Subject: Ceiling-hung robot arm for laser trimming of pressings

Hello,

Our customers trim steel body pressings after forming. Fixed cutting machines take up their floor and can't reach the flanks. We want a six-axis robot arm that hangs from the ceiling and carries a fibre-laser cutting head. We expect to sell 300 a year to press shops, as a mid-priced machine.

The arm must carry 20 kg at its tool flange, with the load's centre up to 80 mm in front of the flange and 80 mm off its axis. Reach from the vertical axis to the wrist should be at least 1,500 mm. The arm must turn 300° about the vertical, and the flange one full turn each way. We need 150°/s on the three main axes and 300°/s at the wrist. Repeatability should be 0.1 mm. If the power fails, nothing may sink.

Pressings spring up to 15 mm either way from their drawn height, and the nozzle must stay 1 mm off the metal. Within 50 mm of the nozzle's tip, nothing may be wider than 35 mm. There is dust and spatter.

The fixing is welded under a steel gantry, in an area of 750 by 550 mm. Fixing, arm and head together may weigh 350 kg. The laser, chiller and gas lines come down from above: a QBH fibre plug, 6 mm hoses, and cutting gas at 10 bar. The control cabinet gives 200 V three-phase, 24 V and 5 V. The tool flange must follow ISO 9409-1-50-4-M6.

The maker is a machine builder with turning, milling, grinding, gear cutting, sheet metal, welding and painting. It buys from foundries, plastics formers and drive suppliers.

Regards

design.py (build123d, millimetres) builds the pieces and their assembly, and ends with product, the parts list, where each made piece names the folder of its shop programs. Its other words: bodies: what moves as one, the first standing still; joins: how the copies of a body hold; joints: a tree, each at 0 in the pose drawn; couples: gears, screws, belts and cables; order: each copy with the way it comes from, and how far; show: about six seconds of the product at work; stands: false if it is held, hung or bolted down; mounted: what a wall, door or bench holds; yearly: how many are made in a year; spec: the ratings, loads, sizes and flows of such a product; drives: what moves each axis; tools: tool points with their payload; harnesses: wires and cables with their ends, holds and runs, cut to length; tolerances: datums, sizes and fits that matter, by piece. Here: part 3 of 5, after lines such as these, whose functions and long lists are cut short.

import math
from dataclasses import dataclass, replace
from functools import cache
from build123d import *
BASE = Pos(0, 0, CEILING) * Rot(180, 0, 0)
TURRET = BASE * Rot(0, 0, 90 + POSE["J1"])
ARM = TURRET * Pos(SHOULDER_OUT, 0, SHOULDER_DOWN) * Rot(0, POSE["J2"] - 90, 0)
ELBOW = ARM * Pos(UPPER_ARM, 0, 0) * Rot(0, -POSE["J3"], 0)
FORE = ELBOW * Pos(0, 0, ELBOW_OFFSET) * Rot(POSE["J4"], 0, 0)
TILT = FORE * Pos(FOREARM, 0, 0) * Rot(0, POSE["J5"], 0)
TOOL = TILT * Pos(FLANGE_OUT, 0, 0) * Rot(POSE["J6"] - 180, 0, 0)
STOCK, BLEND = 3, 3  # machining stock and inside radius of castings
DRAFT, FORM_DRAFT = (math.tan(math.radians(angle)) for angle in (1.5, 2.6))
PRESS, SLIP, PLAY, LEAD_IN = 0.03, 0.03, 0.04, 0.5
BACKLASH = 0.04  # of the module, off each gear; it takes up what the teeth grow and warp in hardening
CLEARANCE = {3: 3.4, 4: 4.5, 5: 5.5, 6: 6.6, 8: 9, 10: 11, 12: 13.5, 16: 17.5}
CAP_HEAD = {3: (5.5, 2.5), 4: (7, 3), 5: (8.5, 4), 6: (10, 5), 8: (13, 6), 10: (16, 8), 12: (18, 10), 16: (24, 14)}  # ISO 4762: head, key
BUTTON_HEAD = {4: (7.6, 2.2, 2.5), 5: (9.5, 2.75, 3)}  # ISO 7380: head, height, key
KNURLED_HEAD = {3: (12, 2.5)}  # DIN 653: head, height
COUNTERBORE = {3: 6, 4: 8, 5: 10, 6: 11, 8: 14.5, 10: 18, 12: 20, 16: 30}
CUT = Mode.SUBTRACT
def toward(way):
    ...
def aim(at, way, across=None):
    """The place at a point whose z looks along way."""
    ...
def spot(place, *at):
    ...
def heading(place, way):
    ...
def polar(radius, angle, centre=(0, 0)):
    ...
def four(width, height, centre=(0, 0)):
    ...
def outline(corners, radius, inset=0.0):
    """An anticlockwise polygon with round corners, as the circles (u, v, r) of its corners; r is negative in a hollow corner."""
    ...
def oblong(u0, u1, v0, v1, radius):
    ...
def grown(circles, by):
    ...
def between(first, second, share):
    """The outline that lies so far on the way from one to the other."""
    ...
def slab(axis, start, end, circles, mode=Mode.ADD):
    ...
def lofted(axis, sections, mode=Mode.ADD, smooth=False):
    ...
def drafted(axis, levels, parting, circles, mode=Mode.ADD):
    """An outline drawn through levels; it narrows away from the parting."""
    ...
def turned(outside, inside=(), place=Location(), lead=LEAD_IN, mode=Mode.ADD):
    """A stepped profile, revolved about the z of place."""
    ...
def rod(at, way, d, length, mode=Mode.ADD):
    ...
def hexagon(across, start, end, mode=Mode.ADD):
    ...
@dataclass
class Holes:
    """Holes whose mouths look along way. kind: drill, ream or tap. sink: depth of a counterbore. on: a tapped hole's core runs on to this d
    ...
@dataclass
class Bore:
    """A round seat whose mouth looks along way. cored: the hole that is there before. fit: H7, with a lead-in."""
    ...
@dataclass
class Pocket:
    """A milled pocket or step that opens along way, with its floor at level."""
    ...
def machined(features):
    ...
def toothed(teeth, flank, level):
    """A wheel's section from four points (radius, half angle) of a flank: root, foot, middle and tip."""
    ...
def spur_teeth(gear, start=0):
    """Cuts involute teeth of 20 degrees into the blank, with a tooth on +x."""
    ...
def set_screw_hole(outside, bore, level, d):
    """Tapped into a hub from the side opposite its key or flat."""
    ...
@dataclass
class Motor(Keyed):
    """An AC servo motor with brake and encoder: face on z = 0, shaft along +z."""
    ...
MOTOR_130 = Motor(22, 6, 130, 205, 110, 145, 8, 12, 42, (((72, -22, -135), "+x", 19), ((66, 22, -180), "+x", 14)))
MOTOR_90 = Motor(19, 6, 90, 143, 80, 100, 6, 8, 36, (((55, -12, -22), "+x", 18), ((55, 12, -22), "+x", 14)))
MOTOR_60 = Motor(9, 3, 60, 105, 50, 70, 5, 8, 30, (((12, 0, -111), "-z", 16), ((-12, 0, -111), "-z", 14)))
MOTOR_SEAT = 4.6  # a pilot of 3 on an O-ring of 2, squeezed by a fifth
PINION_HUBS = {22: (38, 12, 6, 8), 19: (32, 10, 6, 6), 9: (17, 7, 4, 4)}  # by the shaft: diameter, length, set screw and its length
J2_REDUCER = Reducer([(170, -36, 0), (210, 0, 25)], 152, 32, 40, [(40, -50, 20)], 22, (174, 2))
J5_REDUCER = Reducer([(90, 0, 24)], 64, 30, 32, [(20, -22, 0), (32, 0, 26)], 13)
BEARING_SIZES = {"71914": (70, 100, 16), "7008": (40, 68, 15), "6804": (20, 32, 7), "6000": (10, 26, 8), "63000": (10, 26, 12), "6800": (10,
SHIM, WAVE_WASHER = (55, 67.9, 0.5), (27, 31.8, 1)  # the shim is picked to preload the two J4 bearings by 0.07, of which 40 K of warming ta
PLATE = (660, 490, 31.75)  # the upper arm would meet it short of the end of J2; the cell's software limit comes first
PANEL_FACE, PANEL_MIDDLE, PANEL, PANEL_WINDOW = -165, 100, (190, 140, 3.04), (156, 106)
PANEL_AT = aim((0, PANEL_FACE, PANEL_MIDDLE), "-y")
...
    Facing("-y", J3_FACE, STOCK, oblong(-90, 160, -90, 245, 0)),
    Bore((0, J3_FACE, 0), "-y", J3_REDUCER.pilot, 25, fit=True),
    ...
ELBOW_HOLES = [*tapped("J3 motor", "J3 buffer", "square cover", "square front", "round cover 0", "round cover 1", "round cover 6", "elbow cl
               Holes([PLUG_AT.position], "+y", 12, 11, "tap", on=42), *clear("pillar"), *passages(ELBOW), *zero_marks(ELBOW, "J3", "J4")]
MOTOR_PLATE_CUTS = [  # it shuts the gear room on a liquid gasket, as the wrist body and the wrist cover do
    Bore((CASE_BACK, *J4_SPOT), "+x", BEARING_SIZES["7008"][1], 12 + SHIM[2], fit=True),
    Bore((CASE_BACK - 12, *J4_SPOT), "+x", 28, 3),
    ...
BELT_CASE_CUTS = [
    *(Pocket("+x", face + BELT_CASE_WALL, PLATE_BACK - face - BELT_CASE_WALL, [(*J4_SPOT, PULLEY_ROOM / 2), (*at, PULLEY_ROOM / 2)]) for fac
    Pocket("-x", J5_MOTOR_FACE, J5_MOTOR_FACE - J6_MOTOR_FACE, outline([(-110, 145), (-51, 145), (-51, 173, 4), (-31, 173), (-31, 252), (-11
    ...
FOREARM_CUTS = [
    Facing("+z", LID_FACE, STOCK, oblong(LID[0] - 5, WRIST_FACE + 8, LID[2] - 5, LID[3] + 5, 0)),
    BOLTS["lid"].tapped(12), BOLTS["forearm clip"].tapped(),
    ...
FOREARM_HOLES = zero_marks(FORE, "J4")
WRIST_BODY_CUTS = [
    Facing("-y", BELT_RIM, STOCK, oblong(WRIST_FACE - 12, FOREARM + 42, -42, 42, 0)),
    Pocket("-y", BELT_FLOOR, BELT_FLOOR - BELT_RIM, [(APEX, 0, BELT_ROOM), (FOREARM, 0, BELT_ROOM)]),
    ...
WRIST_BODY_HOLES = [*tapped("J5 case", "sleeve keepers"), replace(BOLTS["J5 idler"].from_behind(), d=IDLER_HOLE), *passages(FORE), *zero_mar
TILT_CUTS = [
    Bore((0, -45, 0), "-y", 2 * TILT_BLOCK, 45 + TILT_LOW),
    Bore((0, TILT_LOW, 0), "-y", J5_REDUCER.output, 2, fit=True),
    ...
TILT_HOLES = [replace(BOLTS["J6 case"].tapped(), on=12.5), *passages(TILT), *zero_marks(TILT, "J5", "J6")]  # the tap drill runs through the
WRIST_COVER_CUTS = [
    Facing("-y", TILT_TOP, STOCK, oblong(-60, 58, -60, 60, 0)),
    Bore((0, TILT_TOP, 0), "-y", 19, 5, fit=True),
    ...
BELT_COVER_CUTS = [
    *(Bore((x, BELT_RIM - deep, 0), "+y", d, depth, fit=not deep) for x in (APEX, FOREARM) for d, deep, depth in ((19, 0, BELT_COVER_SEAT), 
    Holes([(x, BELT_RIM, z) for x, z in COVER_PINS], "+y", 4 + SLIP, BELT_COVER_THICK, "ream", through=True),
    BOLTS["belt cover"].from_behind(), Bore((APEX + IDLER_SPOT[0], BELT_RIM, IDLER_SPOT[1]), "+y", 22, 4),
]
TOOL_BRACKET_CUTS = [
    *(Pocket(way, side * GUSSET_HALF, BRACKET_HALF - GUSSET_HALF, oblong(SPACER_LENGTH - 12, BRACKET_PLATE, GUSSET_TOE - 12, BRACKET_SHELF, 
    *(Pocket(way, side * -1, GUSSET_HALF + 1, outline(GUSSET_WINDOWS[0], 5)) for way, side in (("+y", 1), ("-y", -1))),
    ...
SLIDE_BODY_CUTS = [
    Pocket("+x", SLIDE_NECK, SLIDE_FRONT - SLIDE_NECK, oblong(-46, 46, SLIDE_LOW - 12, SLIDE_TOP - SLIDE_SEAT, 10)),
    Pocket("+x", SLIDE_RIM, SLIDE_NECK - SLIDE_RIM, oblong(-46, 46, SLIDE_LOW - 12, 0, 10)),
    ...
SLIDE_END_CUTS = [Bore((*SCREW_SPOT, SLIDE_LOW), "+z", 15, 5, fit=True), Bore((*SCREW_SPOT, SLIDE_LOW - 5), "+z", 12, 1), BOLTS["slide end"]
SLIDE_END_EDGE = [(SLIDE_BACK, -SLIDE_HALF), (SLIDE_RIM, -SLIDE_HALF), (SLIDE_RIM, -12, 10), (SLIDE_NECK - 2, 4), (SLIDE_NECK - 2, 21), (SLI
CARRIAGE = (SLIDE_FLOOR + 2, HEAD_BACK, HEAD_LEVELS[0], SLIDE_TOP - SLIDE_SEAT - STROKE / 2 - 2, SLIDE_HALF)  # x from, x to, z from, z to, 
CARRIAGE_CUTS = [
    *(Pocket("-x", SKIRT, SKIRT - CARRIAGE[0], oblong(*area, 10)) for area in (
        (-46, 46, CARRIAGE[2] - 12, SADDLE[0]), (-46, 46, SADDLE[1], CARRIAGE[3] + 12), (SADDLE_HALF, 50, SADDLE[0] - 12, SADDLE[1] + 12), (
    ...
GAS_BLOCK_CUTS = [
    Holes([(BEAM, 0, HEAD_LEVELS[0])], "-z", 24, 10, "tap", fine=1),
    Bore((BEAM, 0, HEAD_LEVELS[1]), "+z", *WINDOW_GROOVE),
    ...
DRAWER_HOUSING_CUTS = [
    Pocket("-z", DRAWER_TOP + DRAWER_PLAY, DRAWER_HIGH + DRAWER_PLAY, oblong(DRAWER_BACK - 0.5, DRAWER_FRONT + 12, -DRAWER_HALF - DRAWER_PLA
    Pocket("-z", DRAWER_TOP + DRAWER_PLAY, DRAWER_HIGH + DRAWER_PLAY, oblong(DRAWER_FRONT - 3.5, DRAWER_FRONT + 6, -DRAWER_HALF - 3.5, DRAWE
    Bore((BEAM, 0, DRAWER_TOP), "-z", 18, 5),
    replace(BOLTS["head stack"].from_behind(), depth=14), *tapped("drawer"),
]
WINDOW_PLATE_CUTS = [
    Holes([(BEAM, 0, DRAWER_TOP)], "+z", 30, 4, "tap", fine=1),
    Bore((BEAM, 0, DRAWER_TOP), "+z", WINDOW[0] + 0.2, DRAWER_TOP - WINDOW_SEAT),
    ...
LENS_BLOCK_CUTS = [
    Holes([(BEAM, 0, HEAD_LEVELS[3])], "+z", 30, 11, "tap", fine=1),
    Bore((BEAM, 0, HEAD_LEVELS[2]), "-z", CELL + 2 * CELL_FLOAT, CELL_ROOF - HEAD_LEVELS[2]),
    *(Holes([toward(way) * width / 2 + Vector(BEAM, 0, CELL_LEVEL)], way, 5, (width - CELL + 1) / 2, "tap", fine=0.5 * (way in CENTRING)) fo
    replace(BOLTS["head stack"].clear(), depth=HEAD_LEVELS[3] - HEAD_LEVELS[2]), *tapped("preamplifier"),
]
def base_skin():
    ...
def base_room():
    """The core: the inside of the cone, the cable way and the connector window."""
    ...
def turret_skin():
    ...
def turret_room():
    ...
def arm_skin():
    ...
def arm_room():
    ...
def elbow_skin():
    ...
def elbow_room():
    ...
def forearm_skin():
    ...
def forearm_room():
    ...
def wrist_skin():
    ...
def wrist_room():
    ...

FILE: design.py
@cache
def tilt_skin():
    front = TILT_FRONT + 4
    with BuildPart() as skin:
        lofted("x", [(x, [(1, 0, r), (J6_PAD[0] - 3, -J6_PAD[1], 3), (J6_PAD[0] - 3, J6_PAD[1], 3)]) for x, r in J6_BARREL])
        lofted("y", [(y, oblong(42 + abs(y) * 0.1, front - abs(y) * DRAFT, -60, 60, 2)) for y in (-44, 0, 52)], Mode.INTERSECT)
        drafted("y", (TILT_LOW - 2, 0, TILT_TOP + STOCK), 0, [(0, 0, TILT_RADIUS), (46, -45, 11), (46, 45, 11)])
        turned([(61, 1, TILT_TOP + STOCK, 64)], place=aim((0, 0, 0), "+y"), lead=0, mode=CUT)
    return skin.part


def wedge_section(crown, shoulder, edge, half):
    side = [(TILT_TOP + shoulder, 0.62 * half, 6), (TILT_TOP + edge, half - 1, 1.5), (TILT_TOP, half, 1)]
    return outline([(TILT_TOP + crown, 0, 40), *side, *((y, -z, r) for y, z, r in side[::-1])], 1)


@cache
def wrist_cover_skin():
    with BuildPart() as skin:
        lofted("x", [(x, wedge_section(*sizes)) for x, *sizes in WEDGE])
        lofted("y", [(TILT_TOP - STOCK, oblong(-20, 50.8, -50, 50, 2)), (TILT_TOP + 32, oblong(-20, 49, -50, 50, 2))], Mode.INTERSECT)
        lofted("y", [(TILT_TOP - STOCK, grown(WRIST_COVER, 0.3)), (TILT_TOP + 5, WRIST_COVER), (TILT_TOP + 7, grown(WRIST_COVER, -0.8)), (TILT_TOP + 8, grown(WRIST_COVER, -2.8))])
    return skin.part


def housing(skin, room, features):
    with BuildPart() as part:
        add(skin)
        if room:
            add(room, mode=CUT)
        machined(features)
    return part.part


def milled(axis, start, end, circles, features):
    with BuildPart() as part:
        slab(axis, start, end, circles)
        machined(features)
    return part.part


def lathed(profile, features=(), lead=LEAD_IN):
    with BuildPart() as part:
        turned(*profile, lead=lead)
        machined(features)
    return part.part


# ---------------------------------------------------------------- base and turret
CEILING_PLATE = oblong(-PLATE[0] / 2, PLATE[0] / 2, -PLATE[1] / 2, PLATE[1] / 2, 4)
PLATE_HOLES = [BOLTS["foot"].tapped(PLATE[2]), *tapped("plate clamp")]
PANEL_EDGE = oblong(-PANEL[0] / 2, PANEL[0] / 2, -PANEL[1] / 2, PANEL[1] / 2, 8)
PANEL_CUTOUT = outline(four(*POWER_CUTOUT, POWER_SPOT), 2)
NECK_SPOT = (BATTERY_SPOT[0], BATTERY_SPOT[1] - 22)
PANEL_PORTS = [(*NECK_SPOT, BATTERY_NECK), (*SIGNAL_SPOT, SIGNAL_CUTOUT)]
PANEL_HOLES = [BOLTS[name].tapped(PANEL[2]).seen_from(PANEL_AT) for name in ("power socket", "signal socket", "battery")] + [Holes([(*p, PANEL[2]) for p in four(*BOARD_HOLES, BOARD_SPOT)], "+z", 3, PANEL[2], "tap", through=True)]
TUBE_HOLES = [replace(BOLTS["tube"], pattern=BOLTS["tube"].pattern + BOLTS["bracket"].pattern).clear().seen_from(TUBE_AT)]
BRACKET_HOLES = [replace(BOLTS["bracket"].clear(), depth=BRACKET_SHEET).seen_from(BRACKET_AT), Holes(BOLTS["base clamp"].level(0), "+y", CLEARANCE[6], BRACKET_SHEET, through=True).seen_from(BRACKET_AT)]


def make_ceiling_plate():
    return milled("z", -PLATE[2], 0, CEILING_PLATE, [Bore((0, 0, 0), "+z", PLATE_PORT, PLATE[2]), *PLATE_HOLES])


def make_base():
    return housing(base_skin(), base_room(), FOOT_CUTS + BASE_CUTS + BASE_HOLES)


def make_connector_panel():
    with BuildPart() as part:
        slab("z", 0, PANEL[2], PANEL_EDGE)
        slab("z", 0, PANEL[2], PANEL_CUTOUT, CUT)
        for x, y, d in PANEL_PORTS:
            rod((x, y, 0), "+z", d, PANEL[2], CUT)
        machined([*PANEL_HOLES, BOLTS["panel"].clear().seen_from(PANEL_AT)])
    return part.part


def make_encoder_board():
    with BuildPart() as part:
        with BuildSketch():
            Rectangle(*BOARD[:2])
            with GridLocations(*BOARD_HOLES, 2, 2):
                Circle(1.6, mode=CUT)
        extrude(amount=BOARD[2])
    return part.part


def make_cable_tube():
    return lathed(CABLE_TUBE, TUBE_HOLES)


def make_tube_liner():
    return lathed(TUBE_LINER, lead=0.3)


def make_cable_bracket():
    t = BRACKET_SHEET
    section = outline([(0, 0, 2 * t), (BRACKET_FOOT, 0), (BRACKET_FOOT, t), (t, t, t), (t, BRACKET_RISE), (0, BRACKET_RISE)], 0)
    return milled("x", -BRACKET_WIDTH / 2, BRACKET_WIDTH / 2, section, BRACKET_HOLES)


def make_turret():
    return housing(turret_skin(), turret_room(), TURRET_FIXING + TURRET_CUTS + TURRET_HOLES)


_flank = [(STOP_NOSE, STOP_TIP, 1), (STOP_NOSE, STOP_TIP + 21, 10), (20, DECK_LOW - STOP_FOOT[1], 10), (STOP_FOOT[0], DECK_LOW - STOP_FOOT[1]), (STOP_FOOT[0], DECK_LOW)]
STOP_BLOCK = ("x", *STOP_SIDES, outline([*_flank, *((-y, *rest) for y, *rest in _flank[::-1])], 1), [BOLTS["J1 stop"].from_behind()])
PAD_EDGE = outline(four(*STOP_PAD[:2]), 2)


def make_stop_block():
    return milled(*STOP_BLOCK)


def make_stop_pad():
    return milled("z", 0, STOP_PAD[2], PAD_EDGE, [])


def shoulder_form(inset, start=SEAM):
    """The shoulder cover's body, so far inside its skin."""
    top, face = COVER_FACE
    taper = (COVER_CREASE - 6 - SEAM) * FORM_DRAFT
    # y, share of the way from rim to face, further inset, the wall's normal along and across y
    rows = [(start, 0, (start - SEAM) * FORM_DRAFT, 0, 1), (COVER_CREASE - 6, 0, taper, 0.1, 1), (COVER_CREASE, 0.03, taper + 0.3, 0.35, 0.97), (COVER_CREASE + 6, 0.11, taper, 0.56, 0.92),
            (top - 9, 0.82, 0, 0.56, 0.92), (top - 4, 0.91, 0.5, 0.72, 0.82), (top - 1.2, 0.96, 2.5, 0.92, 0.56), (top, 1, 8, 1, 0.1)]
    with BuildPart() as form:
        lofted("y", [(y - inset * along, outline(between(COVER_RIM, face, share), 18, inset * across + more)) for y, share, more, along, across in rows])
    return form.part


SHOULDER_COVER_HOLES = clear("shoulder cover 1", "shoulder cover 2", "shoulder cover 4", "cover post")


def make_shoulder_cover():
    with BuildPart() as part:
        add(shoulder_form(0, SEAM + 1))
        add(shoulder_form(COVER_WALL), mode=CUT)
        split(bisect_by=Plane.XY.offset(COVER_EDGE))
        machined(SHOULDER_COVER_HOLES)
    return part.part


POST_LENGTH = BOLTS["cover post"].place.position.Z - DECK_TOP
POST = [(8, -10.5, -2.5), (6.2, -2.5, 0), (19.05, 0, POST_LENGTH)], []
POST_HOLES = [Holes([(0, 0, POST_LENGTH)], "+z", 5, 9, "tap"), Holes([(-9.5, 0, POST_LENGTH - 25)], "-x", 6, 19.5, through=True)]  # the second takes a tommy bar


def make_cover_post():
    return lathed(POST, POST_HOLES)


def wheel_blank(gear, bore):
    return [(gear.tip, 0, gear.width)], [(bore, 0, gear.width)]


def spur_wheel(gear, bore, *features):
    with BuildPart() as part:
        turned(*wheel_blank(gear, bore))
        spur_teeth(gear)
        machined(features)
    return part.part


def keyway(on, start, end):
    slab("z", start, end, oblong(0, on.keyway, -on.key / 2, on.key / 2, 0), CUT)

def keyed_blank(gear, on):
    """Profile and holes of a keyed gear. A motor's pinion has a hub with a set screw; the others are shrunk on warm."""
    if not isinstance(on, Motor):
        return wheel_blank(gear, on.shaft), []
    hub, length, screw, _ = PINION_HUBS[on.shaft]
    return ([(hub, -length, 0), (gear.tip, 0, gear.width)], [(on.shaft, -length, gear.width)]), [set_screw_hole(hub, on.shaft, -length / 2, screw)]


def keyed_gear(gear, on):
    profile, holes = keyed_blank(gear, on)
    with BuildPart() as part:
        turned(*profile)
        spur_teeth(gear)
        keyway(on, *profile[1][0][1:])
        machined(holes)
    return part.part


def spring_pockets(way, face, turn):
    """One half of the room of each scissor spring, and the hole for the pin that keeps the pair wound until its pinion is in."""
    depth = SPRING_OUTER / 2 + 0.1
    rooms = [[polar(v, angle + turn + 90, polar(u, angle + turn)) for u, v in four(12, SPRING_FREE, (SPRING_RADIUS, 0))] for angle in SPRING_ANGLES]
    return [*(Pocket(way, face - toward(way).Z * depth, depth, outline(room, 2)) for room in rooms), Holes([(SPRING_RADIUS, 0, face)], way, 4.2, face or SCISSOR.width, through=True)]


J4_RING_AT, SCISSOR_AT = ALONG * Pos(0, 0, J4_PLANES[2]), ALONG * Pos(0, 0, SCISSOR_FACE)
WHEELS = {"J1": (J1_WHEEL, 74, BOLTS["J1 wheel"].clear().seen_from(J1_WHEEL_AT)),
          "J3": (J3_WHEEL, 16, BOLTS["J3 wheel"].clear().seen_from(J3_WHEEL_AT)),
          "J4": (J4_RING, 48, BOLTS["J4 ring"].clear().seen_from(J4_RING_AT), *spring_pockets("+z", J4_RING.width, SCISSOR_WIND / 2)),
          "scissor": (SCISSOR, SCISSOR_BORE, *spring_pockets("-z", 0, -SCISSOR_WIND / 2 - SCISSOR_SPREAD))}


def make_j1_centre_gear():
    return spur_wheel(*WHEELS["J1"])


def make_j1_pinion():
    return keyed_gear(J1_PINION, MOTOR_130)


# ---------------------------------------------------------------- upper arm and elbow
def make_upper_arm():
    return housing(arm_skin(), arm_room(), [ARM_FIXING, *ARM_CUTS, *ARM_SCREW_HOLES])


def make_elbow_housing():
    return housing(elbow_skin(), elbow_room(), ELBOW_CUTS + ELBOW_HOLES)


def make_j3_centre_gear():
    return spur_wheel(*WHEELS["J3"])


def make_j3_pinion():
    return keyed_gear(J3_PINION, MOTOR_90)


def make_j4_pinion():
    return keyed_gear(J4_PINION, MOTOR_60)


def d_bore(d, start, end):
    """A bore with a flat on +x."""
    with BuildSketch(Plane.XY.offset(start)) as section:
        Circle(d / 2)
        with Locations((d / 2 - FLAT, 0)):
            Rectangle(d, d, align=(Align.MIN, Align.CENTER), mode=CUT)
    extrude(section.sketch, end - start, mode=CUT)


def flat(d, start, end):
    return Pocket("+x", d / 2 - FLAT, FLAT + 0.5, oblong(-14, 14, start, end, 5))


def make_j4_wheel():
    return keyed_gear(J4_WHEEL, WHEEL_SEAT)


KEY_FLOOR = WHEEL_SEAT.shaft / 2 - KEY_DEPTH


def key_outline(wheel_start=0):
    half = WHEEL_SEAT.key / 2
    return [(0, wheel_start - 1 + z, half) for z in (half, KEY_LENGTH - half)]


def make_wheel_key():
    return milled("x", KEY_FLOOR, KEY_FLOOR + WHEEL_SEAT.key, key_outline(), [])


def countershaft_blank(gear, plane):
    """Profile, where the teeth begin, and the key seat for the wheel that runs in that plane."""
    start, end, d = plane + J4_WHEEL.width - CASE_BACK, CASE_FLOOR - CASE_BACK, WHEEL_SEAT.shaft
    profile = [(10 - SLIP, -JOURNAL, 0), (d + PRESS, 0, start), (gear.tip, start, start + gear.width), (d, start + gear.width, end), (10 - SLIP, end, end + JOURNAL)], []
    return profile, start, Pocket("+x", KEY_FLOOR, KEY_DEPTH + 0.5, key_outline(plane - CASE_BACK))


def countershaft(gear, plane):
    profile, start, seat = countershaft_blank(gear, plane)
    with BuildPart() as part:
        turned(*profile)
        spur_teeth(gear, start)
        seat.cut()
    return part.part


def make_first_countershaft():
    return countershaft(J4_SECOND, J4_PLANES[0])


def make_second_countershaft():
    return countershaft(J4_THIRD, J4_PLANES[1])


def make_j4_output_gear():
    return spur_wheel(*WHEELS["J4"])


def make_j4_scissor_gear():
    return spur_wheel(*WHEELS["scissor"])


def make_scissor_spring():
    return lathed(([(SPRING_OUTER, 0, SPRING_FITTED)], [(SPRING_OUTER - 2 * SPRING_WIRE, 0, SPRING_FITTED)]), lead=0)


TORQUE_TUBE_HOLES = [holes.seen_from(ALONG) for holes in (*tapped("J4 ring", "root"), Holes([ROOT_PIN], "+x", 6, 10, "ream"))]


def make_torque_tube():
    return lathed(TORQUE_TUBE, TORQUE_TUBE_HOLES)


# Pieces cut from plate: axis, from, to, outline, features.
MOTOR_PLATE = ("x", PLATE_BACK, CASE_BACK, outline(CASE, 6), MOTOR_PLATE_CUTS)
BELT_CASE_BLOCK = ("x", J6_MOTOR_FACE, PLATE_BACK, outline(BELT_CASE, 10), BELT_CASE_CUTS)
BELT_COVER_PLATE = ("y", BELT_RIM - BELT_COVER_THICK, BELT_RIM, BELT_COVER, BELT_COVER_CUTS)
TOOL_BRACKET = ("y", -BRACKET_HALF, BRACKET_HALF, outline(GUSSET, 2), TOOL_BRACKET_CUTS)
SLIDE_BODY = ("x", SLIDE_BACK, SLIDE_FRONT, oblong(-SLIDE_HALF, SLIDE_HALF, SLIDE_LOW, SLIDE_TOP, 1), SLIDE_BODY_CUTS)
SLIDE_END = ("z", SLIDE_LOW - 8, SLIDE_LOW, outline(SLIDE_END_EDGE, 2), SLIDE_END_CUTS)
CARRIAGE_BLOCK = ("x", CARRIAGE[0], CARRIAGE[1], oblong(-CARRIAGE[4], CARRIAGE[4], CARRIAGE[2], CARRIAGE[3], 2), CARRIAGE_CUTS)
HEAD_SECTION = outline(four(*HEAD, (BEAM, 0)), 3)
GAS_BLOCK = ("z", *HEAD_LEVELS[0:2], HEAD_SECTION, GAS_BLOCK_CUTS)
DRAWER_HOUSING = ("z", *HEAD_LEVELS[1:3], grown(HEAD_SECTION, -1), DRAWER_HOUSING_CUTS)
_drawer = [(DRAWER_FRONT + DRAWER_BAR, 29), (DRAWER_FRONT, 29), (DRAWER_FRONT, DRAWER_HALF, 3), (DRAWER_BACK, DRAWER_HALF, 5)]
WINDOW_PLATE = ("z", HEAD_LEVELS[1], DRAWER_TOP, outline([*_drawer, *((x, -y, *r) for x, y, *r in _drawer[::-1])], 1), WINDOW_PLATE_CUTS)
LENS_BLOCK = ("z", *HEAD_LEVELS[2:4], HEAD_SECTION, LENS_BLOCK_CUTS)


def make_motor_plate():
    return milled(*MOTOR_PLATE)


def make_belt_case():
    return milled(*BELT_CASE_BLOCK)


BELT_LID_EDGE = oblong(*BELT_LID[:2], -BELT_LID[2], BELT_LID[2], 3)
PILLAR_BAR = ("y", SHELF[1], PILLAR_SCREW[0] + 7, outline(four(PILLAR, PILLAR, (PILLAR_FACE - PILLAR / 2, PILLAR_SCREW[1])), 0), [*tapped("pillar"), BOLTS["round cover top"].tapped(PILLAR)])


def make_belt_lid():
    return milled("z", 0, BELT_LID_SHEET, BELT_LID_EDGE, [BOLTS["J5 lid"].clear().seen_from(BOLTS["J5 lid"].place)])


def make_cover_pillar():
    return milled(*PILLAR_BAR)


def round_form(inset, start=ROUND_RIM):
    with BuildPart() as form:
        lofted("y", [(y, outline(ROUND_COVER, 20, inset + (y - ROUND_RIM) * FORM_DRAFT)) for y in (start, COVER_TOP - inset)])
        fillet(form.faces().sort_by(Axis.Y)[-1].edges(), 9 - inset)
    return form.part


ROUND_COVER_CUTS = [Pocket("-y", level, level - ROUND_RIM + 1, oblong(*window, 10)) for level, window in ((-47.5, (-62, 85, -84, 85)), (-12, (5, 45, -30, 30)), (-22, (-62, -22, 45, 85)))]  # hub, plugs and cables
ROUND_COVER_HOLES = clear("round cover 0", "round cover 1", "round cover 6", "round cover top")


def make_rounded_elbow_cover():
    return housing(round_form(0), round_form(COVER_WALL, ROUND_RIM - 1), ROUND_COVER_CUTS + ROUND_COVER_HOLES)


SQUARE_COVER_HOLES = clear("square cover", "square front")
SQUARE_BEND = 2 * SQUARE_SHEET  # outside radius
SQUARE_RELIEF = SQUARE_BEND + 1
SQUARE_NOTCH = [(-45, 0), (-25, 42), (-5, 0)]  # y, depth
SQUARE_CORNER = 19  # clears the hub
SQUARE_TAB = (85, 147, 91)  # x from, x to, z


def make_square_elbow_cover():
    (x0, x1, z0, z1), t, top = SQUARE_COVER, SQUARE_SHEET, COVER_TOP
    with BuildPart() as part:
        slab("z", z0 + SQUARE_RELIEF, z1, outline([(x1 - t, SQUARE_RIM), (x1, SQUARE_RIM), (x1, top, SQUARE_BEND), (x0, top), (x0, top - t), (x1 - t, top - t, t)], 0))
        slab("x", x0, x1 - SQUARE_RELIEF, outline([(SQUARE_RIM, z0), (top, z0, SQUARE_BEND), (top, z1), (top - t, z1), (top - t, z0 + t, t), (SQUARE_RIM, z0 + t)], 0))
        slab("y", top - t, top, oblong(*SQUARE_TAB[:2], z1, SQUARE_TAB[2], 0))
        slab("x", x1 - t, x1, outline([(y, z1 - depth) for y, depth in SQUARE_NOTCH], 0), CUT)
        slab("z", z0, z0 + t, oblong(x0, x0 + SQUARE_CORNER, SQUARE_RIM, SQUARE_RIM + SQUARE_CORNER, 0), CUT)
        machined(SQUARE_COVER_HOLES)
    return part.part


# ---------------------------------------------------------------- forearm and wrist
def make_forearm():
    return housing(forearm_skin(), forearm_room(), FOREARM_CUTS + FOREARM_HOLES)


LOAD_RING_HOLES = [replace(BOLTS["root"].clear(), depth=LOAD_RING_THICK).seen_from(ALONG)]


def make_load_ring():
    return lathed(LOAD_RING, LOAD_RING_HOLES)


def make_forearm_lid():
    return milled("z", LID_FACE, LID_FACE + LID_SHEET, oblong(*LID, 8), clear("lid"))


def make_bearing_plate():
    return lathed(BEARING_PLATE)


OUTER_FLATS = [flat(20, OUTER_SHAFT[2] - 8, LARGE_BACK), flat(20, OUTER_SHAFT[3] - PULLEY_LENGTH, OUTER_SHAFT[3] + 8)]
NEEDLE_SEATS = [Holes([(0, 0, z)], way, NEEDLE[1], depth, "ream") for z, way, depth in zip(OUTER_SHAFT[2:], ("-z", "+z"), (NEEDLE[2], STEADY_DEPTH))]
INNER_FLATS = [flat(12, INNER_SHAFT[1] - 8, SMALL_BACK), flat(12, INNER_SHAFT[2] - PULLEY_LENGTH, INNER_SHAFT[2] + 8)]


def led_in(d, start, end):
    """A ground shaft whose ends taper, to lead it into its bearings."""
    less, length = SHAFT_LEAD
    return [(d - less, start, start + length, d), (d, start + length, end - length), (d, end - length, end, d - less)]


def make_outer_shaft():
    d, bore, start, end = OUTER_SHAFT
    mouths = [Bore(seat.spots[0], seat.way, NEEDLE[1], 2, fit=True) for seat in NEEDLE_SEATS]
    return lathed((led_in(d, start, end), [(bore, start, end)]), OUTER_FLATS + NEEDLE_SEATS + mouths, 0)


def make_inner_shaft():
    return lathed((led_in(*INNER_SHAFT), []), INNER_FLATS, 0)


SLEEVE_FLATS = [flat(20, 17, LARGE_BACK), flat(20, -BELT_FLOOR, SECOND_BELT + 7)]


def make_lay_sleeve():
    return lathed(LAY_SLEEVE, SLEEVE_FLATS)


def pulley_shaft(bearing, shoulder, seat):
    """Profile and flats of a shaft across the wrist, from its bearing on the gear's side to the belt cover."""
    return ([(10, -bearing - 5, -shoulder), (12, -shoulder, -BELT_RIM), (10 - SLIP, -BELT_RIM, 5 - BELT_RIM)], []), [flat(12, -shoulder - 8, seat), flat(12, SECOND_BELT, 8 - BELT_RIM)]


LAY_SHAFT, CROSS_SHAFT = pulley_shaft(LAY_SEAT, SMALL_BACK, -SMALL_FRONT), pulley_shaft(TILT_TOP, TILT_TOP, SMALL_BACK)
BEARING_CAP = [(19 - SLIP, 0, 7), (26, 7, 10)], []
CAP_RELIEF = [Bore((0, 0, 0), "-z", 15, 2)]


def make_lay_shaft():
    return lathed(*LAY_SHAFT)


def make_cross_shaft():
    return lathed(*CROSS_SHAFT)


def make_bearing_cap():
    return lathed(BEARING_CAP, CAP_RELIEF)


IDLER_THREAD = [Holes([(0, 0, 0)], "-z", 5, IDLER_STUD[0][-1][2], "tap", through=True)]


def make_idler_stud():
    return lathed(IDLER_STUD, IDLER_THREAD)


def make_idler_sleeve():
    return lathed(IDLER_SLEEVE, lead=0.3)


def make_gear_spacer():
    return lathed(GEAR_SPACER, lead=0.2)


def make_wrist_body():
    return housing(wrist_skin(), wrist_room(), WRIST_BODY_CUTS + WRIST_BODY_HOLES)


def make_belt_cover():
    return milled(*BELT_COVER_PLATE)


def make_tilting_housing():
    return housing(tilt_skin(), None, TILT_CUTS + TILT_HOLES)


def make_wrist_cover():
    return housing(wrist_cover_skin(), None, WRIST_COVER_CUTS)


# ---------------------------------------------------------------- tool
PIN_SPOT = (0, ISO_CIRCLE / 2, 0)
FLANGE_HOLES = [BOLTS["J6 output"].clear().seen_from(ALONG), BOLTS["spacer"].tapped().seen_from(ALONG), Holes([PIN_SPOT], "+z", ISO_PIN, 8, "ream")]
SPACER_HOLES = [BOLTS["spacer"].counterbores().seen_from(ALONG), replace(BOLTS["spacer"], sink=0).from_behind().seen_from(ALONG),
                BOLTS["gusset"].tapped().seen_from(ALONG), Holes([PIN_SPOT], "-z", ISO_PIN + SLIP, 10, "ream"), Holes([GUSSET_PIN], "+x", 4, 7, "ream").seen_from(ALONG)]
FLANGE_MARK = [holes.seen_from(ALONG) for holes in zero_marks(TOOL, "J6")]
# For a pin spanner.
RING_HOLES = [Holes([(side * 10.4, 0, LENS_RING[0][0][1]) for side in (-1, 1)], "-z", 1.2, 2)]
WINDOW_RING_HOLES = [Holes([(side * 12.5, 0, 3) for side in (-1, 1)], "+z", 2, 3, through=True)]
FOCUS_HOLES = [Holes([spot(place, 0, 0, 5)], heading(place, "+z"), 4, 5, "tap", through=True) for place in FOCUS_SCREWS]


def make_tool_flange():
    return lathed(TOOL_FLANGE, FLANGE_HOLES + FLANGE_MARK)


def make_tool_spacer():
    return lathed(SPACER, SPACER_HOLES)


def make_tool_bracket():
    return milled(*TOOL_BRACKET)


def make_slide_body():
    return milled(*SLIDE_BODY)


def make_slide_end():
    return milled(*SLIDE_END)


def make_head_carrier():
    return milled(*CARRIAGE_BLOCK)


def make_gas_block():
    return milled(*GAS_BLOCK)


def make_drawer_housing():
    return milled(*DRAWER_HOUSING)


def make_window_ring():
    return lathed(WINDOW_RING, WINDOW_RING_HOLES, 0.3)


def make_window_holder():
    return milled(*WINDOW_PLATE)


def make_lens_block():
    return milled(*LENS_BLOCK)


def make_collimator_tube():
    return lathed(COLLIMATOR, FOCUS_HOLES)


def make_lens_spacer():
    return lathed(LENS_SPACER, lead=0.2)


def make_lens_ring():
    return lathed(LENS_RING, RING_HOLES, 0.3)


def make_lens_cell():
    return lathed(LENS_CELL, lead=0.3)


def make_focus_sleeve():
    return lathed(FOCUS_SLEEVE)


def make_focus_ring():
    return lathed(FOCUS_RING)


def make_sensor_cone():
    return lathed(SENSOR_CONE, SOCKET_HOLE)


def make_nozzle():
    return lathed(NOZZLE, lead=0)


# ---------------------------------------------------------------- bought pieces
def rotor_steps(motor, gap=0.0):
    return [(motor.square * 0.52 + 10 * gap, -motor.length * 0.6 - gap, -motor.flange - 6 + gap), (motor.shaft + 3 + gap, -motor.flange - 6 + gap, 3)]


def make_motor(motor):
    half, corner, stator = motor.square / 2, motor.square * 0.17, motor.length * 0.78
    eight = [(half, -corner), (half, corner), (corner, half), (-corner, half), (-half, corner), (-half, -corner), (-corner, -half), (corner, -half)]
    with BuildPart() as part:
        slab("z", -motor.flange, 0, oblong(-half, half, -half, half, motor.square * 0.14))
        slab("z", -stator, -motor.flange, outline(eight, 2))
        turned([(motor.square * 0.86, -motor.length, -stator)], lead=2)
        turned([(motor.pilot - PLAY, 0, 3)], lead=0)
        for mouth, way, d in motor.sockets:
            rod(mouth, -toward(way), d, motor.square * 0.22)
        turned(rotor_steps(motor, 0.1), lead=0, mode=CUT)
        Holes([(*p, 0) for p in motor.pattern], "+z", CLEARANCE[motor.screw], motor.flange).cut()
    return part.part


def make_rotor(motor):
    with BuildPart() as part:
        turned([*rotor_steps(motor), (motor.shaft - SLIP * bool(motor.key), 3, motor.shaft_length)])
        if motor.key:
            slab("z", 10, motor.shaft_length - 1, oblong(0, motor.keyway - 0.2, -motor.key / 2, motor.key / 2, 0))
    return part.part


def race(d, start, end, gap=0.0):
    """A journal with the rib by which a unit's own bearing holds it."""
    return [(d + gap, start, 8 - gap / 2), (d + 4 + gap, 8 - gap / 2, 14 + gap / 2), (d + gap, 14 + gap / 2, end)]


def make_reducer_case(unit, bolts):
    (pilot, start, level), *rest = unit.case
    with BuildPart() as part:
        turned([(pilot - PLAY, start, level), *rest])
        turned(race(unit.output, start, unit.case[-1][2], 0.06), lead=0, mode=CUT)
        if unit.ring:
            bore, cord = unit.ring
            turned([(bore + 2.3 * cord, 0, 0.8 * cord)], [(bore - 0.3 * cord, 0, 0.8 * cord)], lead=0, mode=CUT)
        BOLTS[bolts].clear().seen_from(BOLTS[bolts].place).cut()
    return part.part


def output_holes(unit, bolts):
    return BOLTS[bolts].tapped().seen_from(BOLTS[bolts].place * Pos(0, 0, -unit.height))


def make_reducer_output(unit, bolts):
    start = min(unit.case[0][1] + 6, 1)
    with BuildPart() as part:
        turned(race(unit.output - PLAY, start, unit.height))
        turned(race(unit.hub, start, unit.input[-1][2] + 1, 0.1), lead=0, mode=CUT)
        if unit.hollow and unit is not J2_REDUCER:
            rod((0, 0, 0), "+z", unit.hollow, unit.height, CUT)
        output_holes(unit, bolts).cut()
    return part.part


J1_INPUT_HOLES, J3_INPUT_HOLES = BOLTS["J1 wheel"].tapped().seen_from(J1_AT), BOLTS["J3 wheel"].tapped().seen_from(J3_AT)
J5_SEAL_SEAT = Bore((0, 0, J5_REDUCER.input[0][1]), "-z", *SHAFT_SEAL[1:])


def make_reducer_input(unit, *features):
    *stub, (hub, start, end) = unit.input
    with BuildPart() as part:
        turned([*stub, *race(hub, start, end)], [(unit.hollow, unit.input[0][1], end)] * bool(unit.hollow))
        if unit is J2_REDUCER:
            keyway(MOTOR_130, start, 0)
        machined(features)
    return part.part


def make_mitre_gear(gear, bore, front, back, hub):
    """Straight mitre gear with spherical involute teeth: apex at the origin, back face at z = back."""
    cone, pitch = gear.radius * math.sqrt(2), math.pi / 4
    base, step = math.asin(math.sin(pitch) * math.cos(math.radians(20))), gear.module / cone
    unrolled = lambda a: math.acos(math.cos(a) / math.cos(base)) / math.sin(base) - math.acos(math.tan(base) / math.tan(a)) if a > base else 0
    flank = [(math.tan(a), (math.pi / 2 - BACKLASH) / gear.teeth + unrolled(pitch) - unrolled(a)) for a in (pitch - 1.3 * step, max(base, pitch - step), pitch, pitch + step)]
    corner = lambda along, up: ((along + up * gear.module) / math.sqrt(2), (along - up * gear.module) / math.sqrt(2))
    toe, heel = corner(cone - gear.width, -1.6), corner(cone, -2.2)
    blank = [(0, front), (toe[0] - 1, front), toe, corner(cone - gear.width, 1.5), corner(cone, 1.5), heel, (hub / 2, heel[1] + 2), (hub / 2, back), (0, back)]
    with BuildPart() as part:
        loft([toothed(gear.teeth, [(z * slope, a) for slope, a in flank], z) for z in (gear.radius / 2, back)], ruled=True)
        revolve(Face(Wire.make_polygon([(r, 0, z) for r, z in blank])), Axis.Z, mode=Mode.INTERSECT)
        d_bore(bore + SLIP, 0, back)
    return part.part


def pulley_hole(bore):
    return set_screw_hole(PULLEY, bore, BELT_MIDDLE, 4)


def make_pulley(bore=0):
    """With a bore: flanged, on a D-shaped seat. Without: plain, keyed to a wrist motor."""
    with BuildPart() as part:
        turned([(PULLEY, 4.5, 14.5) if bore else (PULLEY, 3, PULLEY_LENGTH)], lead=0 if bore else 1.5)
        with PolarLocations(PULLEY / 2 - 0.6, PULLEY_TEETH):
            Cylinder(1.55, 2 * PULLEY_LENGTH, mode=CUT)
        if bore:
            turned([(bore + 3.5, 0, 3), (43, 3, 4.5), (30, 4.5, 14.5), (43, 14.5, PULLEY_LENGTH)], lead=0)
            d_bore(bore + SLIP, 0, PULLEY_LENGTH)
        else:
            rod((0, 0, 0), "+z", MOTOR_60.shaft, PULLEY_LENGTH, CUT)
            keyway(MOTOR_60, 0, PULLEY_LENGTH)
        pulley_hole(bore or MOTOR_60.shaft).cut()
    return part.part


def make_belt(span, *idlers):
    loop = [(0, 0, PULLEY / 2), (span, 0, PULLEY / 2), *((*at, -BEARING_SIZES["63000"][1] / 2 - BELT_BACK) for at in idlers)]
    start, end = BELT_MIDDLE - BELT_WIDTH / 2, BELT_MIDDLE + BELT_WIDTH / 2
    with BuildPart() as part:  # the back alone, without its teeth
        slab("z", start, end, grown(loop, BELT_BACK))
        slab("z", start, end, loop, CUT)
    return part.part


def make_ring(bore, outside, width):
    return lathed(([(outside, 0, width)], [(bore, 0, width)]), lead=0.2)


def make_wave_washer():
    return make_ring(*WAVE_WASHER)  # 3 high when free, drawn flat at its fitted height

def make_bearing_ring(size, ring):
    bore, outside, width = BEARING_SIZES[size]
    gap = 0.06 * (ring == "outer")
    track, near, far = bore + 0.32 * (outside - bore) + gap, 0.4 * width - gap / 2, 0.6 * width + gap / 2
    raceway = [(track, 0, near), (track + 1.2, near, far), (track, far, width)]
    return lathed((raceway, [(bore, 0, width)]) if ring == "inner" else ([(outside, 0, width)], raceway), lead=0.1)


def make_o_ring(bore, cord):
    with BuildPart() as part:
        Torus((bore + cord) / 2, cord / 2)
    return part.part


def make_screw(head, d, length):
    with BuildPart() as part:
        if head == "Cap":
            (across, key), high = CAP_HEAD[d], d
            turned([(0.8 * d, -length, 0.1 * d - length, d), (d, 0.1 * d - length, 0), (across, 0, 0.9 * d), (across, 0.9 * d, d, across - 0.2 * d)], lead=0)
        else:
            across, high, key = BUTTON_HEAD[d]
            turned([(d, -length, 0), (across, 0, 0.4 * high, 0.9 * across), (0.9 * across, 0.4 * high, high, 0.5 * across)], lead=0)
        hexagon(key, 0.45 * high, high, CUT)
    return part.part


def knurl(d, start, end, count):
    with Locations((0, 0, (start + end) / 2)), PolarLocations(d / 2 + 0.1, count):
        Cylinder(0.5, end - start, mode=CUT)


def make_knurled_screw(d, length, across, high):
    with BuildPart() as part:
        turned([(d, -length, 0), (across, 0, high)], lead=0.3)
        knurl(across, 0, high, 18)
    return part.part


CENTRING_SCREW, PLUNGER = (5, 17, 11, 7), (2.4, 1, 5, 12)  # thread, length, knob; pin, how far it stands out, thread, length


def make_spring_plunger():
    pin, out, d, length = PLUNGER
    with BuildPart() as part:  # pin and body as one solid, at half of its stroke of 2
        turned([(pin, 0, out), (d, out, out + length)], lead=0.3)
        hexagon(2.5, out + length - 2, out + length, CUT)
    return part.part


def make_set_screw(d, length):
    with BuildPart() as part:
        turned([(0.78 * d, -length, 0.12 * d - length, d), (d, 0.12 * d - length, 0)], lead=0)
        hexagon(d / 2, -0.4 * length, 0, CUT)
    return part.part


def make_lock_nut():
    with BuildPart() as part:
        hexagon(10, 0, 5.2)
        turned([(9.4, 5.2, 7, 8)], lead=0)
        rod((0, 0, 0), "+z", 6, 7, CUT)
    return part.part


def make_dowel(d, length):
    return lathed(([(d, 0, length)], []), lead=0.4)


def make_buffer(d, length):
    return lathed(([(d, 0, length)], [(CLEARANCE[12], 0, BUFFER_GRIP), (COUNTERBORE[12], BUFFER_GRIP, length)]), lead=1)


def make_grease_nipple():
    with BuildPart() as part:
        turned([(6, -5, 0), (4.5, 0, 7), (4.5, 7, 8.5, 6.5), (6.5, 8.5, 11, 4)], lead=0)
        hexagon(8, 0, 4)
    return part.part


def make_earth_stud():
    with BuildPart() as part:
        turned([(5, -8, EARTH_COLLAR + 1), (10, EARTH_COLLAR + 1, EARTH_COLLAR + 2), (5, EARTH_COLLAR + 2, EARTH_COLLAR + 9)], lead=0)
        hexagon(10, 0, EARTH_COLLAR)
        hexagon(8, EARTH_COLLAR + 2, EARTH_COLLAR + 6)
    return part.part


def make_oil_plug():
    with BuildPart() as part:
        turned([(12, -8, 0), (24, 0, 2), (19, 2, 6)])
        hexagon(6, 1, 6, CUT)
    return part.part


def make_twin_clamp(bores, apart, height):
    # Both halves of a split clamp are one solid
    with BuildPart() as part:
        slab("y", -12, 12, oblong(-2 * apart, 2 * apart, 0, height, 3))
        for side, d in zip((-1, 1), bores):
            rod((side * apart, -12, height / 2), "+y", d, 24, CUT)
        rod((0, 0, 0), "+z", CLEARANCE[6], height, CUT)
    return part.part


def make_plate_bush():
    return lathed(PLATE_BUSH)


def make_clip(bore, reach, width):
    with BuildPart() as part:
        slab("z", 0, 2, oblong(-8, reach + 4, -width / 2, width / 2, 0.4 * width))
        rod((reach, -width / 2, bore / 2 + 2.5), "+y", bore + 4, width)
        rod((reach, -width / 2, bore / 2 + 2.5), "+y", bore, width, CUT)
        rod((0, 0, 0), "+z", CLEARANCE[6], 2, CUT)
    return part.part


def make_panel_socket():
    with BuildPart() as part:
        slab("z", 0, 5, outline(four(113, 43), 3))
        slab("z", 5, SOCKET_HIGH, outline(four(93, 43), 4))
        slab("z", -SOCKET_DEEP, 0, outline(four(*POWER_CUTOUT), 3, 0.5))
        BOLTS["power socket"].clear().seen_from(BOLTS["power socket"].place).cut()
    return part.part


def make_signal_socket():
    with BuildPart() as part:
        slab("z", 0, 3, outline(four(28, 28), 2.5))
        turned([(SIGNAL_CUTOUT - 0.5, -SOCKET_DEEP, 0), (23, 0, SOCKET_HIGH)], lead=0)
        BOLTS["signal socket"].clear().seen_from(BOLTS["signal socket"].place).cut()
    return part.part


def make_battery_box():
    with BuildPart() as part:
        slab("z", 0, BATTERY_BOX[2], outline(four(*BATTERY_BOX[:2]), 4))
        slab("z", 0, 4, outline(four(88, 12), 4))
        rod((0, NECK_SPOT[1] - BATTERY_SPOT[1], 0), "-z", BATTERY_NECK - 1, 5)
        BOLTS["battery"].clear().seen_from(BOLTS["battery"].place).cut()
    return part.part


def make_board_post():
    with BuildPart() as part:
        hexagon(5.5, -BOARD_POST, 0)
        rod((0, 0, -BOARD_POST), "-z", 3, 3)
        rod((0, 0, 0), "-z", 3, 6, CUT)
    return part.part


def make_rail():
    return milled("x", SLIDE_FLOOR, SLIDE_FLOOR + 8, outline(four(12, 95, (RAIL_Y, CARRIAGE_Z)), 0), [*clear("rail"), *rail_grooves(0)])


def rail_grooves(gap):
    return [Pocket("+z", SLIDE_LOW, 110, outline(four(2 - gap, 2 - gap, (SLIDE_FLOOR + 5.5, RAIL_Y + side * 6)), 0)) for side in (-1, 1)]


RAIL_BLOCK_HOLES = replace(BOLTS["carriage"].tapped(), on=4)


def make_rail_block():
    start, end = CARRIAGE_Z - 17, CARRIAGE_Z + 17
    with BuildPart() as part:
        slab("z", start, end, oblong(SLIDE_FLOOR + 3, SLIDE_FLOOR + 13, RAIL_Y - 13.5, RAIL_Y + 13.5, 0))
        slab("z", start, end, oblong(SLIDE_FLOOR, SLIDE_FLOOR + 8.03, RAIL_Y - 6.03, RAIL_Y + 6.03, 0), CUT)
        for groove in rail_grooves(0.06):
            slab("z", start, end, groove.circles)
        RAIL_BLOCK_HOLES.cut()
    return part.part


def make_ball_screw():
    return lathed(([(6, SLIDE_LOW - 5, SLIDE_LOW), (8, SLIDE_LOW, 3), (6, 3, 19)], []), lead=0.3)


def make_ball_nut():
    return lathed(([(14, -8, 0), (18, 0, 19)], [(8.1, -8, 19)]), lead=0.3)


def make_lens(d, thick):
    return lathed(([(d, 0, thick)], []), lead=0.2)  # plane faces


def make_sensor_socket():
    return lathed(([(1, -9.5, -7), (5 + PRESS, -7, 0), (8, 0, 1.5), (6.35, 1.5, 6)], []), lead=0.2)  # without its knurl


def make_insulator():
    return lathed(([(21, -199, -192), (16, -192, -186)], [(8, -199, -190), (7, -190, -186)]), lead=0.3)


WATER_PORTS, WATER_REACH = (72, 90), 14


def make_fibre_plug():
    with BuildPart() as part:
        turned([(18 - PLAY, FIBRE_END, PLUG_SEAT), (22, PLUG_SEAT, 66), (18, 66, 118), (21, 118, 123), (18, 123, 127), (21, 127, 132), (17, 132, 197)])
        rod((-BAYONET[1], 0, BAYONET[2]), "+x", BAYONET[0], 2 * BAYONET[1])
        for z in WATER_PORTS:
            rod((0, 0, z), "+x", 10, WATER_REACH)
    return part.part


def make_fibre_receiver():
    """Its lock ring draws the plug home, and only then do its contacts close the laser's interlock. Body and ring as one solid"""
    pin, reach, level = BAYONET
    with BuildPart() as part:
        turned([(24, 27, SLEEVE_TOP), (30, SLEEVE_TOP, 37), (37, 37, 53)],
               [(18, 27, PLUG_SEAT), (22.2, PLUG_SEAT, level - pin / 2 - 0.2), (2 * reach + 1, level - pin / 2 - 0.2, level + pin / 2), (22.2, level + pin / 2, 53)], lead=0.3)
        slab("z", level, 53, oblong(-pin / 2 - 0.3, pin / 2 + 0.3, -reach - 0.3, reach + 0.3, 0), CUT)
        knurl(37, 42, 53, 48)
    return part.part


def make_gas_fitting():
    with BuildPart() as part:
        turned([(8, -6, 0), (12, 0, 14)], lead=0.3)
        hexagon(13, 0, 6)
        rod((0, 0, -6), "+z", 5, 20, CUT)
    return part.part


PREAMP = (BEAM - 9, BEAM + 24, -50, -11)  # x from, x to, z from, z to


def make_preamplifier():
    x0, x1, z0, z1 = PREAMP
    with BuildPart() as part:
        slab("y", -44, -22, oblong(*PREAMP, 3))
        slab("y", -HEAD[1] / 2 - 3, -HEAD[1] / 2, oblong(x0 + 8, x0 + 32, -70, z0 + 3, 2))
        rod(((x0 + x1) / 2, -32, z1), "+z", 10, 8)
        rod((x0, -39, z0 + 8), "-x", 6, 6)
        for x, z in four(x1 - x0 - 8, z1 - z0 - 8, ((x0 + x1) / 2, (z0 + z1) / 2)):
            rod((x, -44, z), "+y", 4, 1.5, CUT)
        machined(clear("preamplifier"))
    return part.part


# ---------------------------------------------------------------- where the bearings, pulleys and clamps sit
# name: size, place, outer ring's body and seat, inner ring's body and seat; a ring that is bonded or free has no seat here
BEARINGS = {
    "nose": ("71914", FORE * ALONG * Pos(0, 0, NOSE_BEARING), "elbow", "Elbow housing-1", "forearm", "Torque tube-1"),
    "tail": ("7008", FORE * ALONG * Pos(0, 0, CASE_BACK - 12), "elbow", "Motor plate-1", "forearm", "Torque tube-1"),
    "first front": ("6000", ELBOW * FIRST_AT * Pos(0, 0, CASE_FLOOR - CASE_BACK), "elbow", "Elbow housing-1", "first countershaft", None),
    "second front": ("6000", ELBOW * SECOND_AT * Pos(0, 0, CASE_FLOOR - CASE_BACK), "elbow", "Elbow housing-1", "second countershaft", None),
    "first rear": ("6000", ELBOW * FIRST_AT * Pos(0, 0, -JOURNAL), "elbow", "Motor plate-1", "first countershaft", None),
    "second rear": ("6000", ELBOW * SECOND_AT * Pos(0, 0, -JOURNAL), "elbow", "Motor plate-1", "second countershaft", None),
    "outer rear": ("6804", FORE * ALONG * Pos(0, 0, PLATE_BACK), "elbow", None, "outer shaft", "Outer shaft-1"),  # floats on the wave washer
    "outer front": ("6804", FORE * OUTER_AT * Pos(0, 0, LARGE_BACK), "forearm", "Bearing plate-1", "outer shaft", "Outer shaft-1"),
    "sleeve inner": ("6804", FORE * SLEEVE_AT * Pos(0, 0, -BELT_FLOOR - 14), "forearm", "Wrist body-1", "lay sleeve", "Lay sleeve-1"),
    "sleeve outer": ("6804", FORE * SLEEVE_AT * Pos(0, 0, -BELT_FLOOR - 7), "forearm", "Wrist body-1", "lay sleeve", "Lay sleeve-1"),
    "lay near": ("6800", FORE * LAY_AT * Pos(0, 0, -LAY_SEAT - 5), "forearm", "Wrist body-1", "lay shaft", "Lay shaft-1"),
    "lay far": ("6800", FORE * LAY_AT * Pos(0, 0, -BELT_RIM), "forearm", "Belt cover-1", "lay shaft", None),
    "cross near": ("6800", TILT * CROSS_AT * Pos(0, 0, -TILT_TOP - 5), "tilt", "Wrist cover-1", "cross shaft", "Cross shaft-1"),
    "cross far": ("6800", TILT * CROSS_AT * Pos(0, 0, BELT_COVER_SEAT - BEARING_SIZES["6800"][2] - BELT_RIM), "forearm", "Belt cover-1", "cross shaft", None),
    **{name: ("63000", FORE * place * Pos(0, 0, IDLER_STUD[0][0][2]), name, None, "forearm", None) for name, place in IDLERS.items()},
    "screw top": ("696", TOOL * Pos(*SCREW_SPOT, 3), "flange", None, "slide screw", "Ball screw-1"),
    "screw foot": ("696", TOOL * Pos(*SCREW_SPOT, SLIDE_LOW - 5), "flange", "Slide end-1", "slide screw", "Ball screw-1"),
}
OUTER_PULLEY_AT, INNER_PULLEY_AT = FORE * OUTER_AT * Pos(0, 0, OUTER_SHAFT[3] - PULLEY_LENGTH), FORE * INNER_AT * Pos(0, 0, INNER_SHAFT[2] - PULLEY_LENGTH)
J5_BELT_AT = ELBOW * aim((PLATE_BACK, *J4_SPOT), "-x", (0, *polar(1, J5_SIDE)))
J6_BELT_AT = ELBOW * aim((PLATE_BACK - PULLEY_LENGTH - 1, *J4_SPOT), "-x", (0, *polar(1, J6_SIDE)))
WRIST_BELT_AT = FORE * aim((APEX, 0, 0), "-y")
PINIONS = [TURRET * J1_ROTOR_AT * Pos(0, 0, 20), ELBOW * J3_ROTOR_AT * Pos(0, 0, 21), ELBOW * J4_ROTOR_AT * Pos(0, 0, J4_PLANES[0] - 1 - J4_MOTOR_FACE)]
PULLEYS = {  # bore, places
    "Motor pulley": (MOTOR_60.shaft, [ELBOW * place * Pos(0, 0, PLATE_BACK - J5_MOTOR_FACE) * Rot(180, 0, 0) for place in (J5_MOTOR_AT, J6_MOTOR_AT)]),
    "J5 pulley": (20, [OUTER_PULLEY_AT, FORE * SLEEVE_AT * Pos(0, 0, -BELT_FLOOR), WRIST_BELT_AT * Pos(WRIST_SPAN, 0, -BELT_FLOOR)]),
    "J6 pulley": (12, [INNER_PULLEY_AT, FORE * LAY_AT * Pos(0, 0, SECOND_BELT), TILT * CROSS_AT * Pos(0, 0, SECOND_BELT)]),
}
FOCUS_LOCKS = ("front focus lock", "side focus lock")
# what it holds: size, place of its tip
SET_SCREWS = {
    **{f"{axis} pinion-1": (hub[2:], place * aim((-shaft / 2, 0, -hub[1] / 2), "-x")) for axis, place, (shaft, hub) in zip(("J1", "J3", "J4"), PINIONS, PINION_HUBS.items())},
    **{f"{name}-{k + 1}": ((4, 6), place * aim((-bore / 2, 0, BELT_MIDDLE), "-x")) for name, (bore, places) in PULLEYS.items() for k, place in enumerate(places)},
    **{name: ((4, 6), TOOL * HEAD_AT * place) for name, place in zip(FOCUS_LOCKS, FOCUS_SCREWS)},
}
UNDER_PILOT = Pos(0, 0, (3 + MOTOR_SEAT) / 2)
EARTH_STUDS = [BASE * EARTH_AT, ARM * ARM_EARTH_AT, BASE * FOOT_EARTH_AT]
ARM_HOLDS = {"deck": ("deck clamp", 0), "lower": ("arm clamps", 0), "upper": ("arm clamps", 1), "elbow": ("elbow clamp", 0), "top": ("top clamp", 0)}
# copy, size, height over the seat, turn on the screw; three ride on the clamps of the arm's own cables
LINE_HOLDS = {"plate": ("Line clamp-1", LINE_CLAMP, 0, 0), "waist": ("Line clamp-2", LINE_CLAMP, TRUNK_CLAMP[2], 0), "deck": ("Loop clamp-1", LOOP_CLAMP, ARM_CLAMP[2], -42),
              "elbow": ("Loop clamp-2", LOOP_CLAMP, ARM_CLAMP[2], 20), "side": ("Line clamp-3", LINE_CLAMP, 0, 170)}


def bearing_places(size):
    return [place for kind, place, *_ in BEARINGS.values() if kind == size]


def rings(*names):
    """The outer and inner ring of each of these bearings."""
    number = lambda name: [key for key, row in BEARINGS.items() if row[0] == BEARINGS[name][0]].index(name) + 1
    return [f"Bearing {BEARINGS[name][0]} {ring} ring-{number(name)}" for name in names for ring in ("outer", "inner")]


def seat(name, k=0):
    """Where the piece sits that screw k of a set holds."""
    return BOLTS[name].link * BOLTS[name].place * Pos(*BOLTS[name].pattern[k])


def line_seat(name):
    *_, height, turn = LINE_HOLDS[name]
    return seat(name + " clamp") * Pos(0, 0, height) * Rot(0, 0, turn)


def screw_copies(head, d, length):
    screw = make_knurled_screw(d, length, *KNURLED_HEAD[d]) if head == "Knurled" else make_screw(head, d, length)
    return [seat(name, k) * Pos(0, 0, b.grip) * screw for name, b in BOLTS.items() if (b.head, b.d, b.length) == (head, d, length) for k in range(len(b.pattern))]


def washer_copies(size, *names):
    washer = make_ring(*size)
    return [seat(name, k) * Pos(0, 0, BOLTS[name].grip - size[2]) * washer for name in names for k in range(len(BOLTS[name].pattern))]


def set_screw_copies(d, length):
    screw = make_set_screw(d, length)
    return [tip * Pos(0, 0, length) * screw for size, tip in SET_SCREWS.values() if size == (d, length)]


def set_screw(copy):
    """The name of the set screw in a pinion or pulley."""
    size = SET_SCREWS[copy][0]
    return "Set screw M{}x{}-{}".format(*size, [name for name, row in SET_SCREWS.items() if row[0] == size].index(copy) + 1)


def screws(*names):
    """The names of the screws of these sets."""
    found, count = {}, {}
    for name, b in BOLTS.items():
        before = count.get(b.piece, 0)
        count[b.piece] = before + len(b.pattern)
        found[name] = [f"{b.piece}-{k + 1}" for k in range(before, count[b.piece])]
    return [copy for name in names for copy in found[name]]


if __name__ == "__main__":
    motor_130, rotor_130, motor_60, rotor_60 = make_motor(MOTOR_130), make_rotor(MOTOR_130), make_motor(MOTOR_60), make_rotor(MOTOR_60)
    j4_wheel, wheel_key, scissor_spring, belt_lid = make_j4_wheel(), make_wheel_key(), make_scissor_spring(), make_belt_lid()
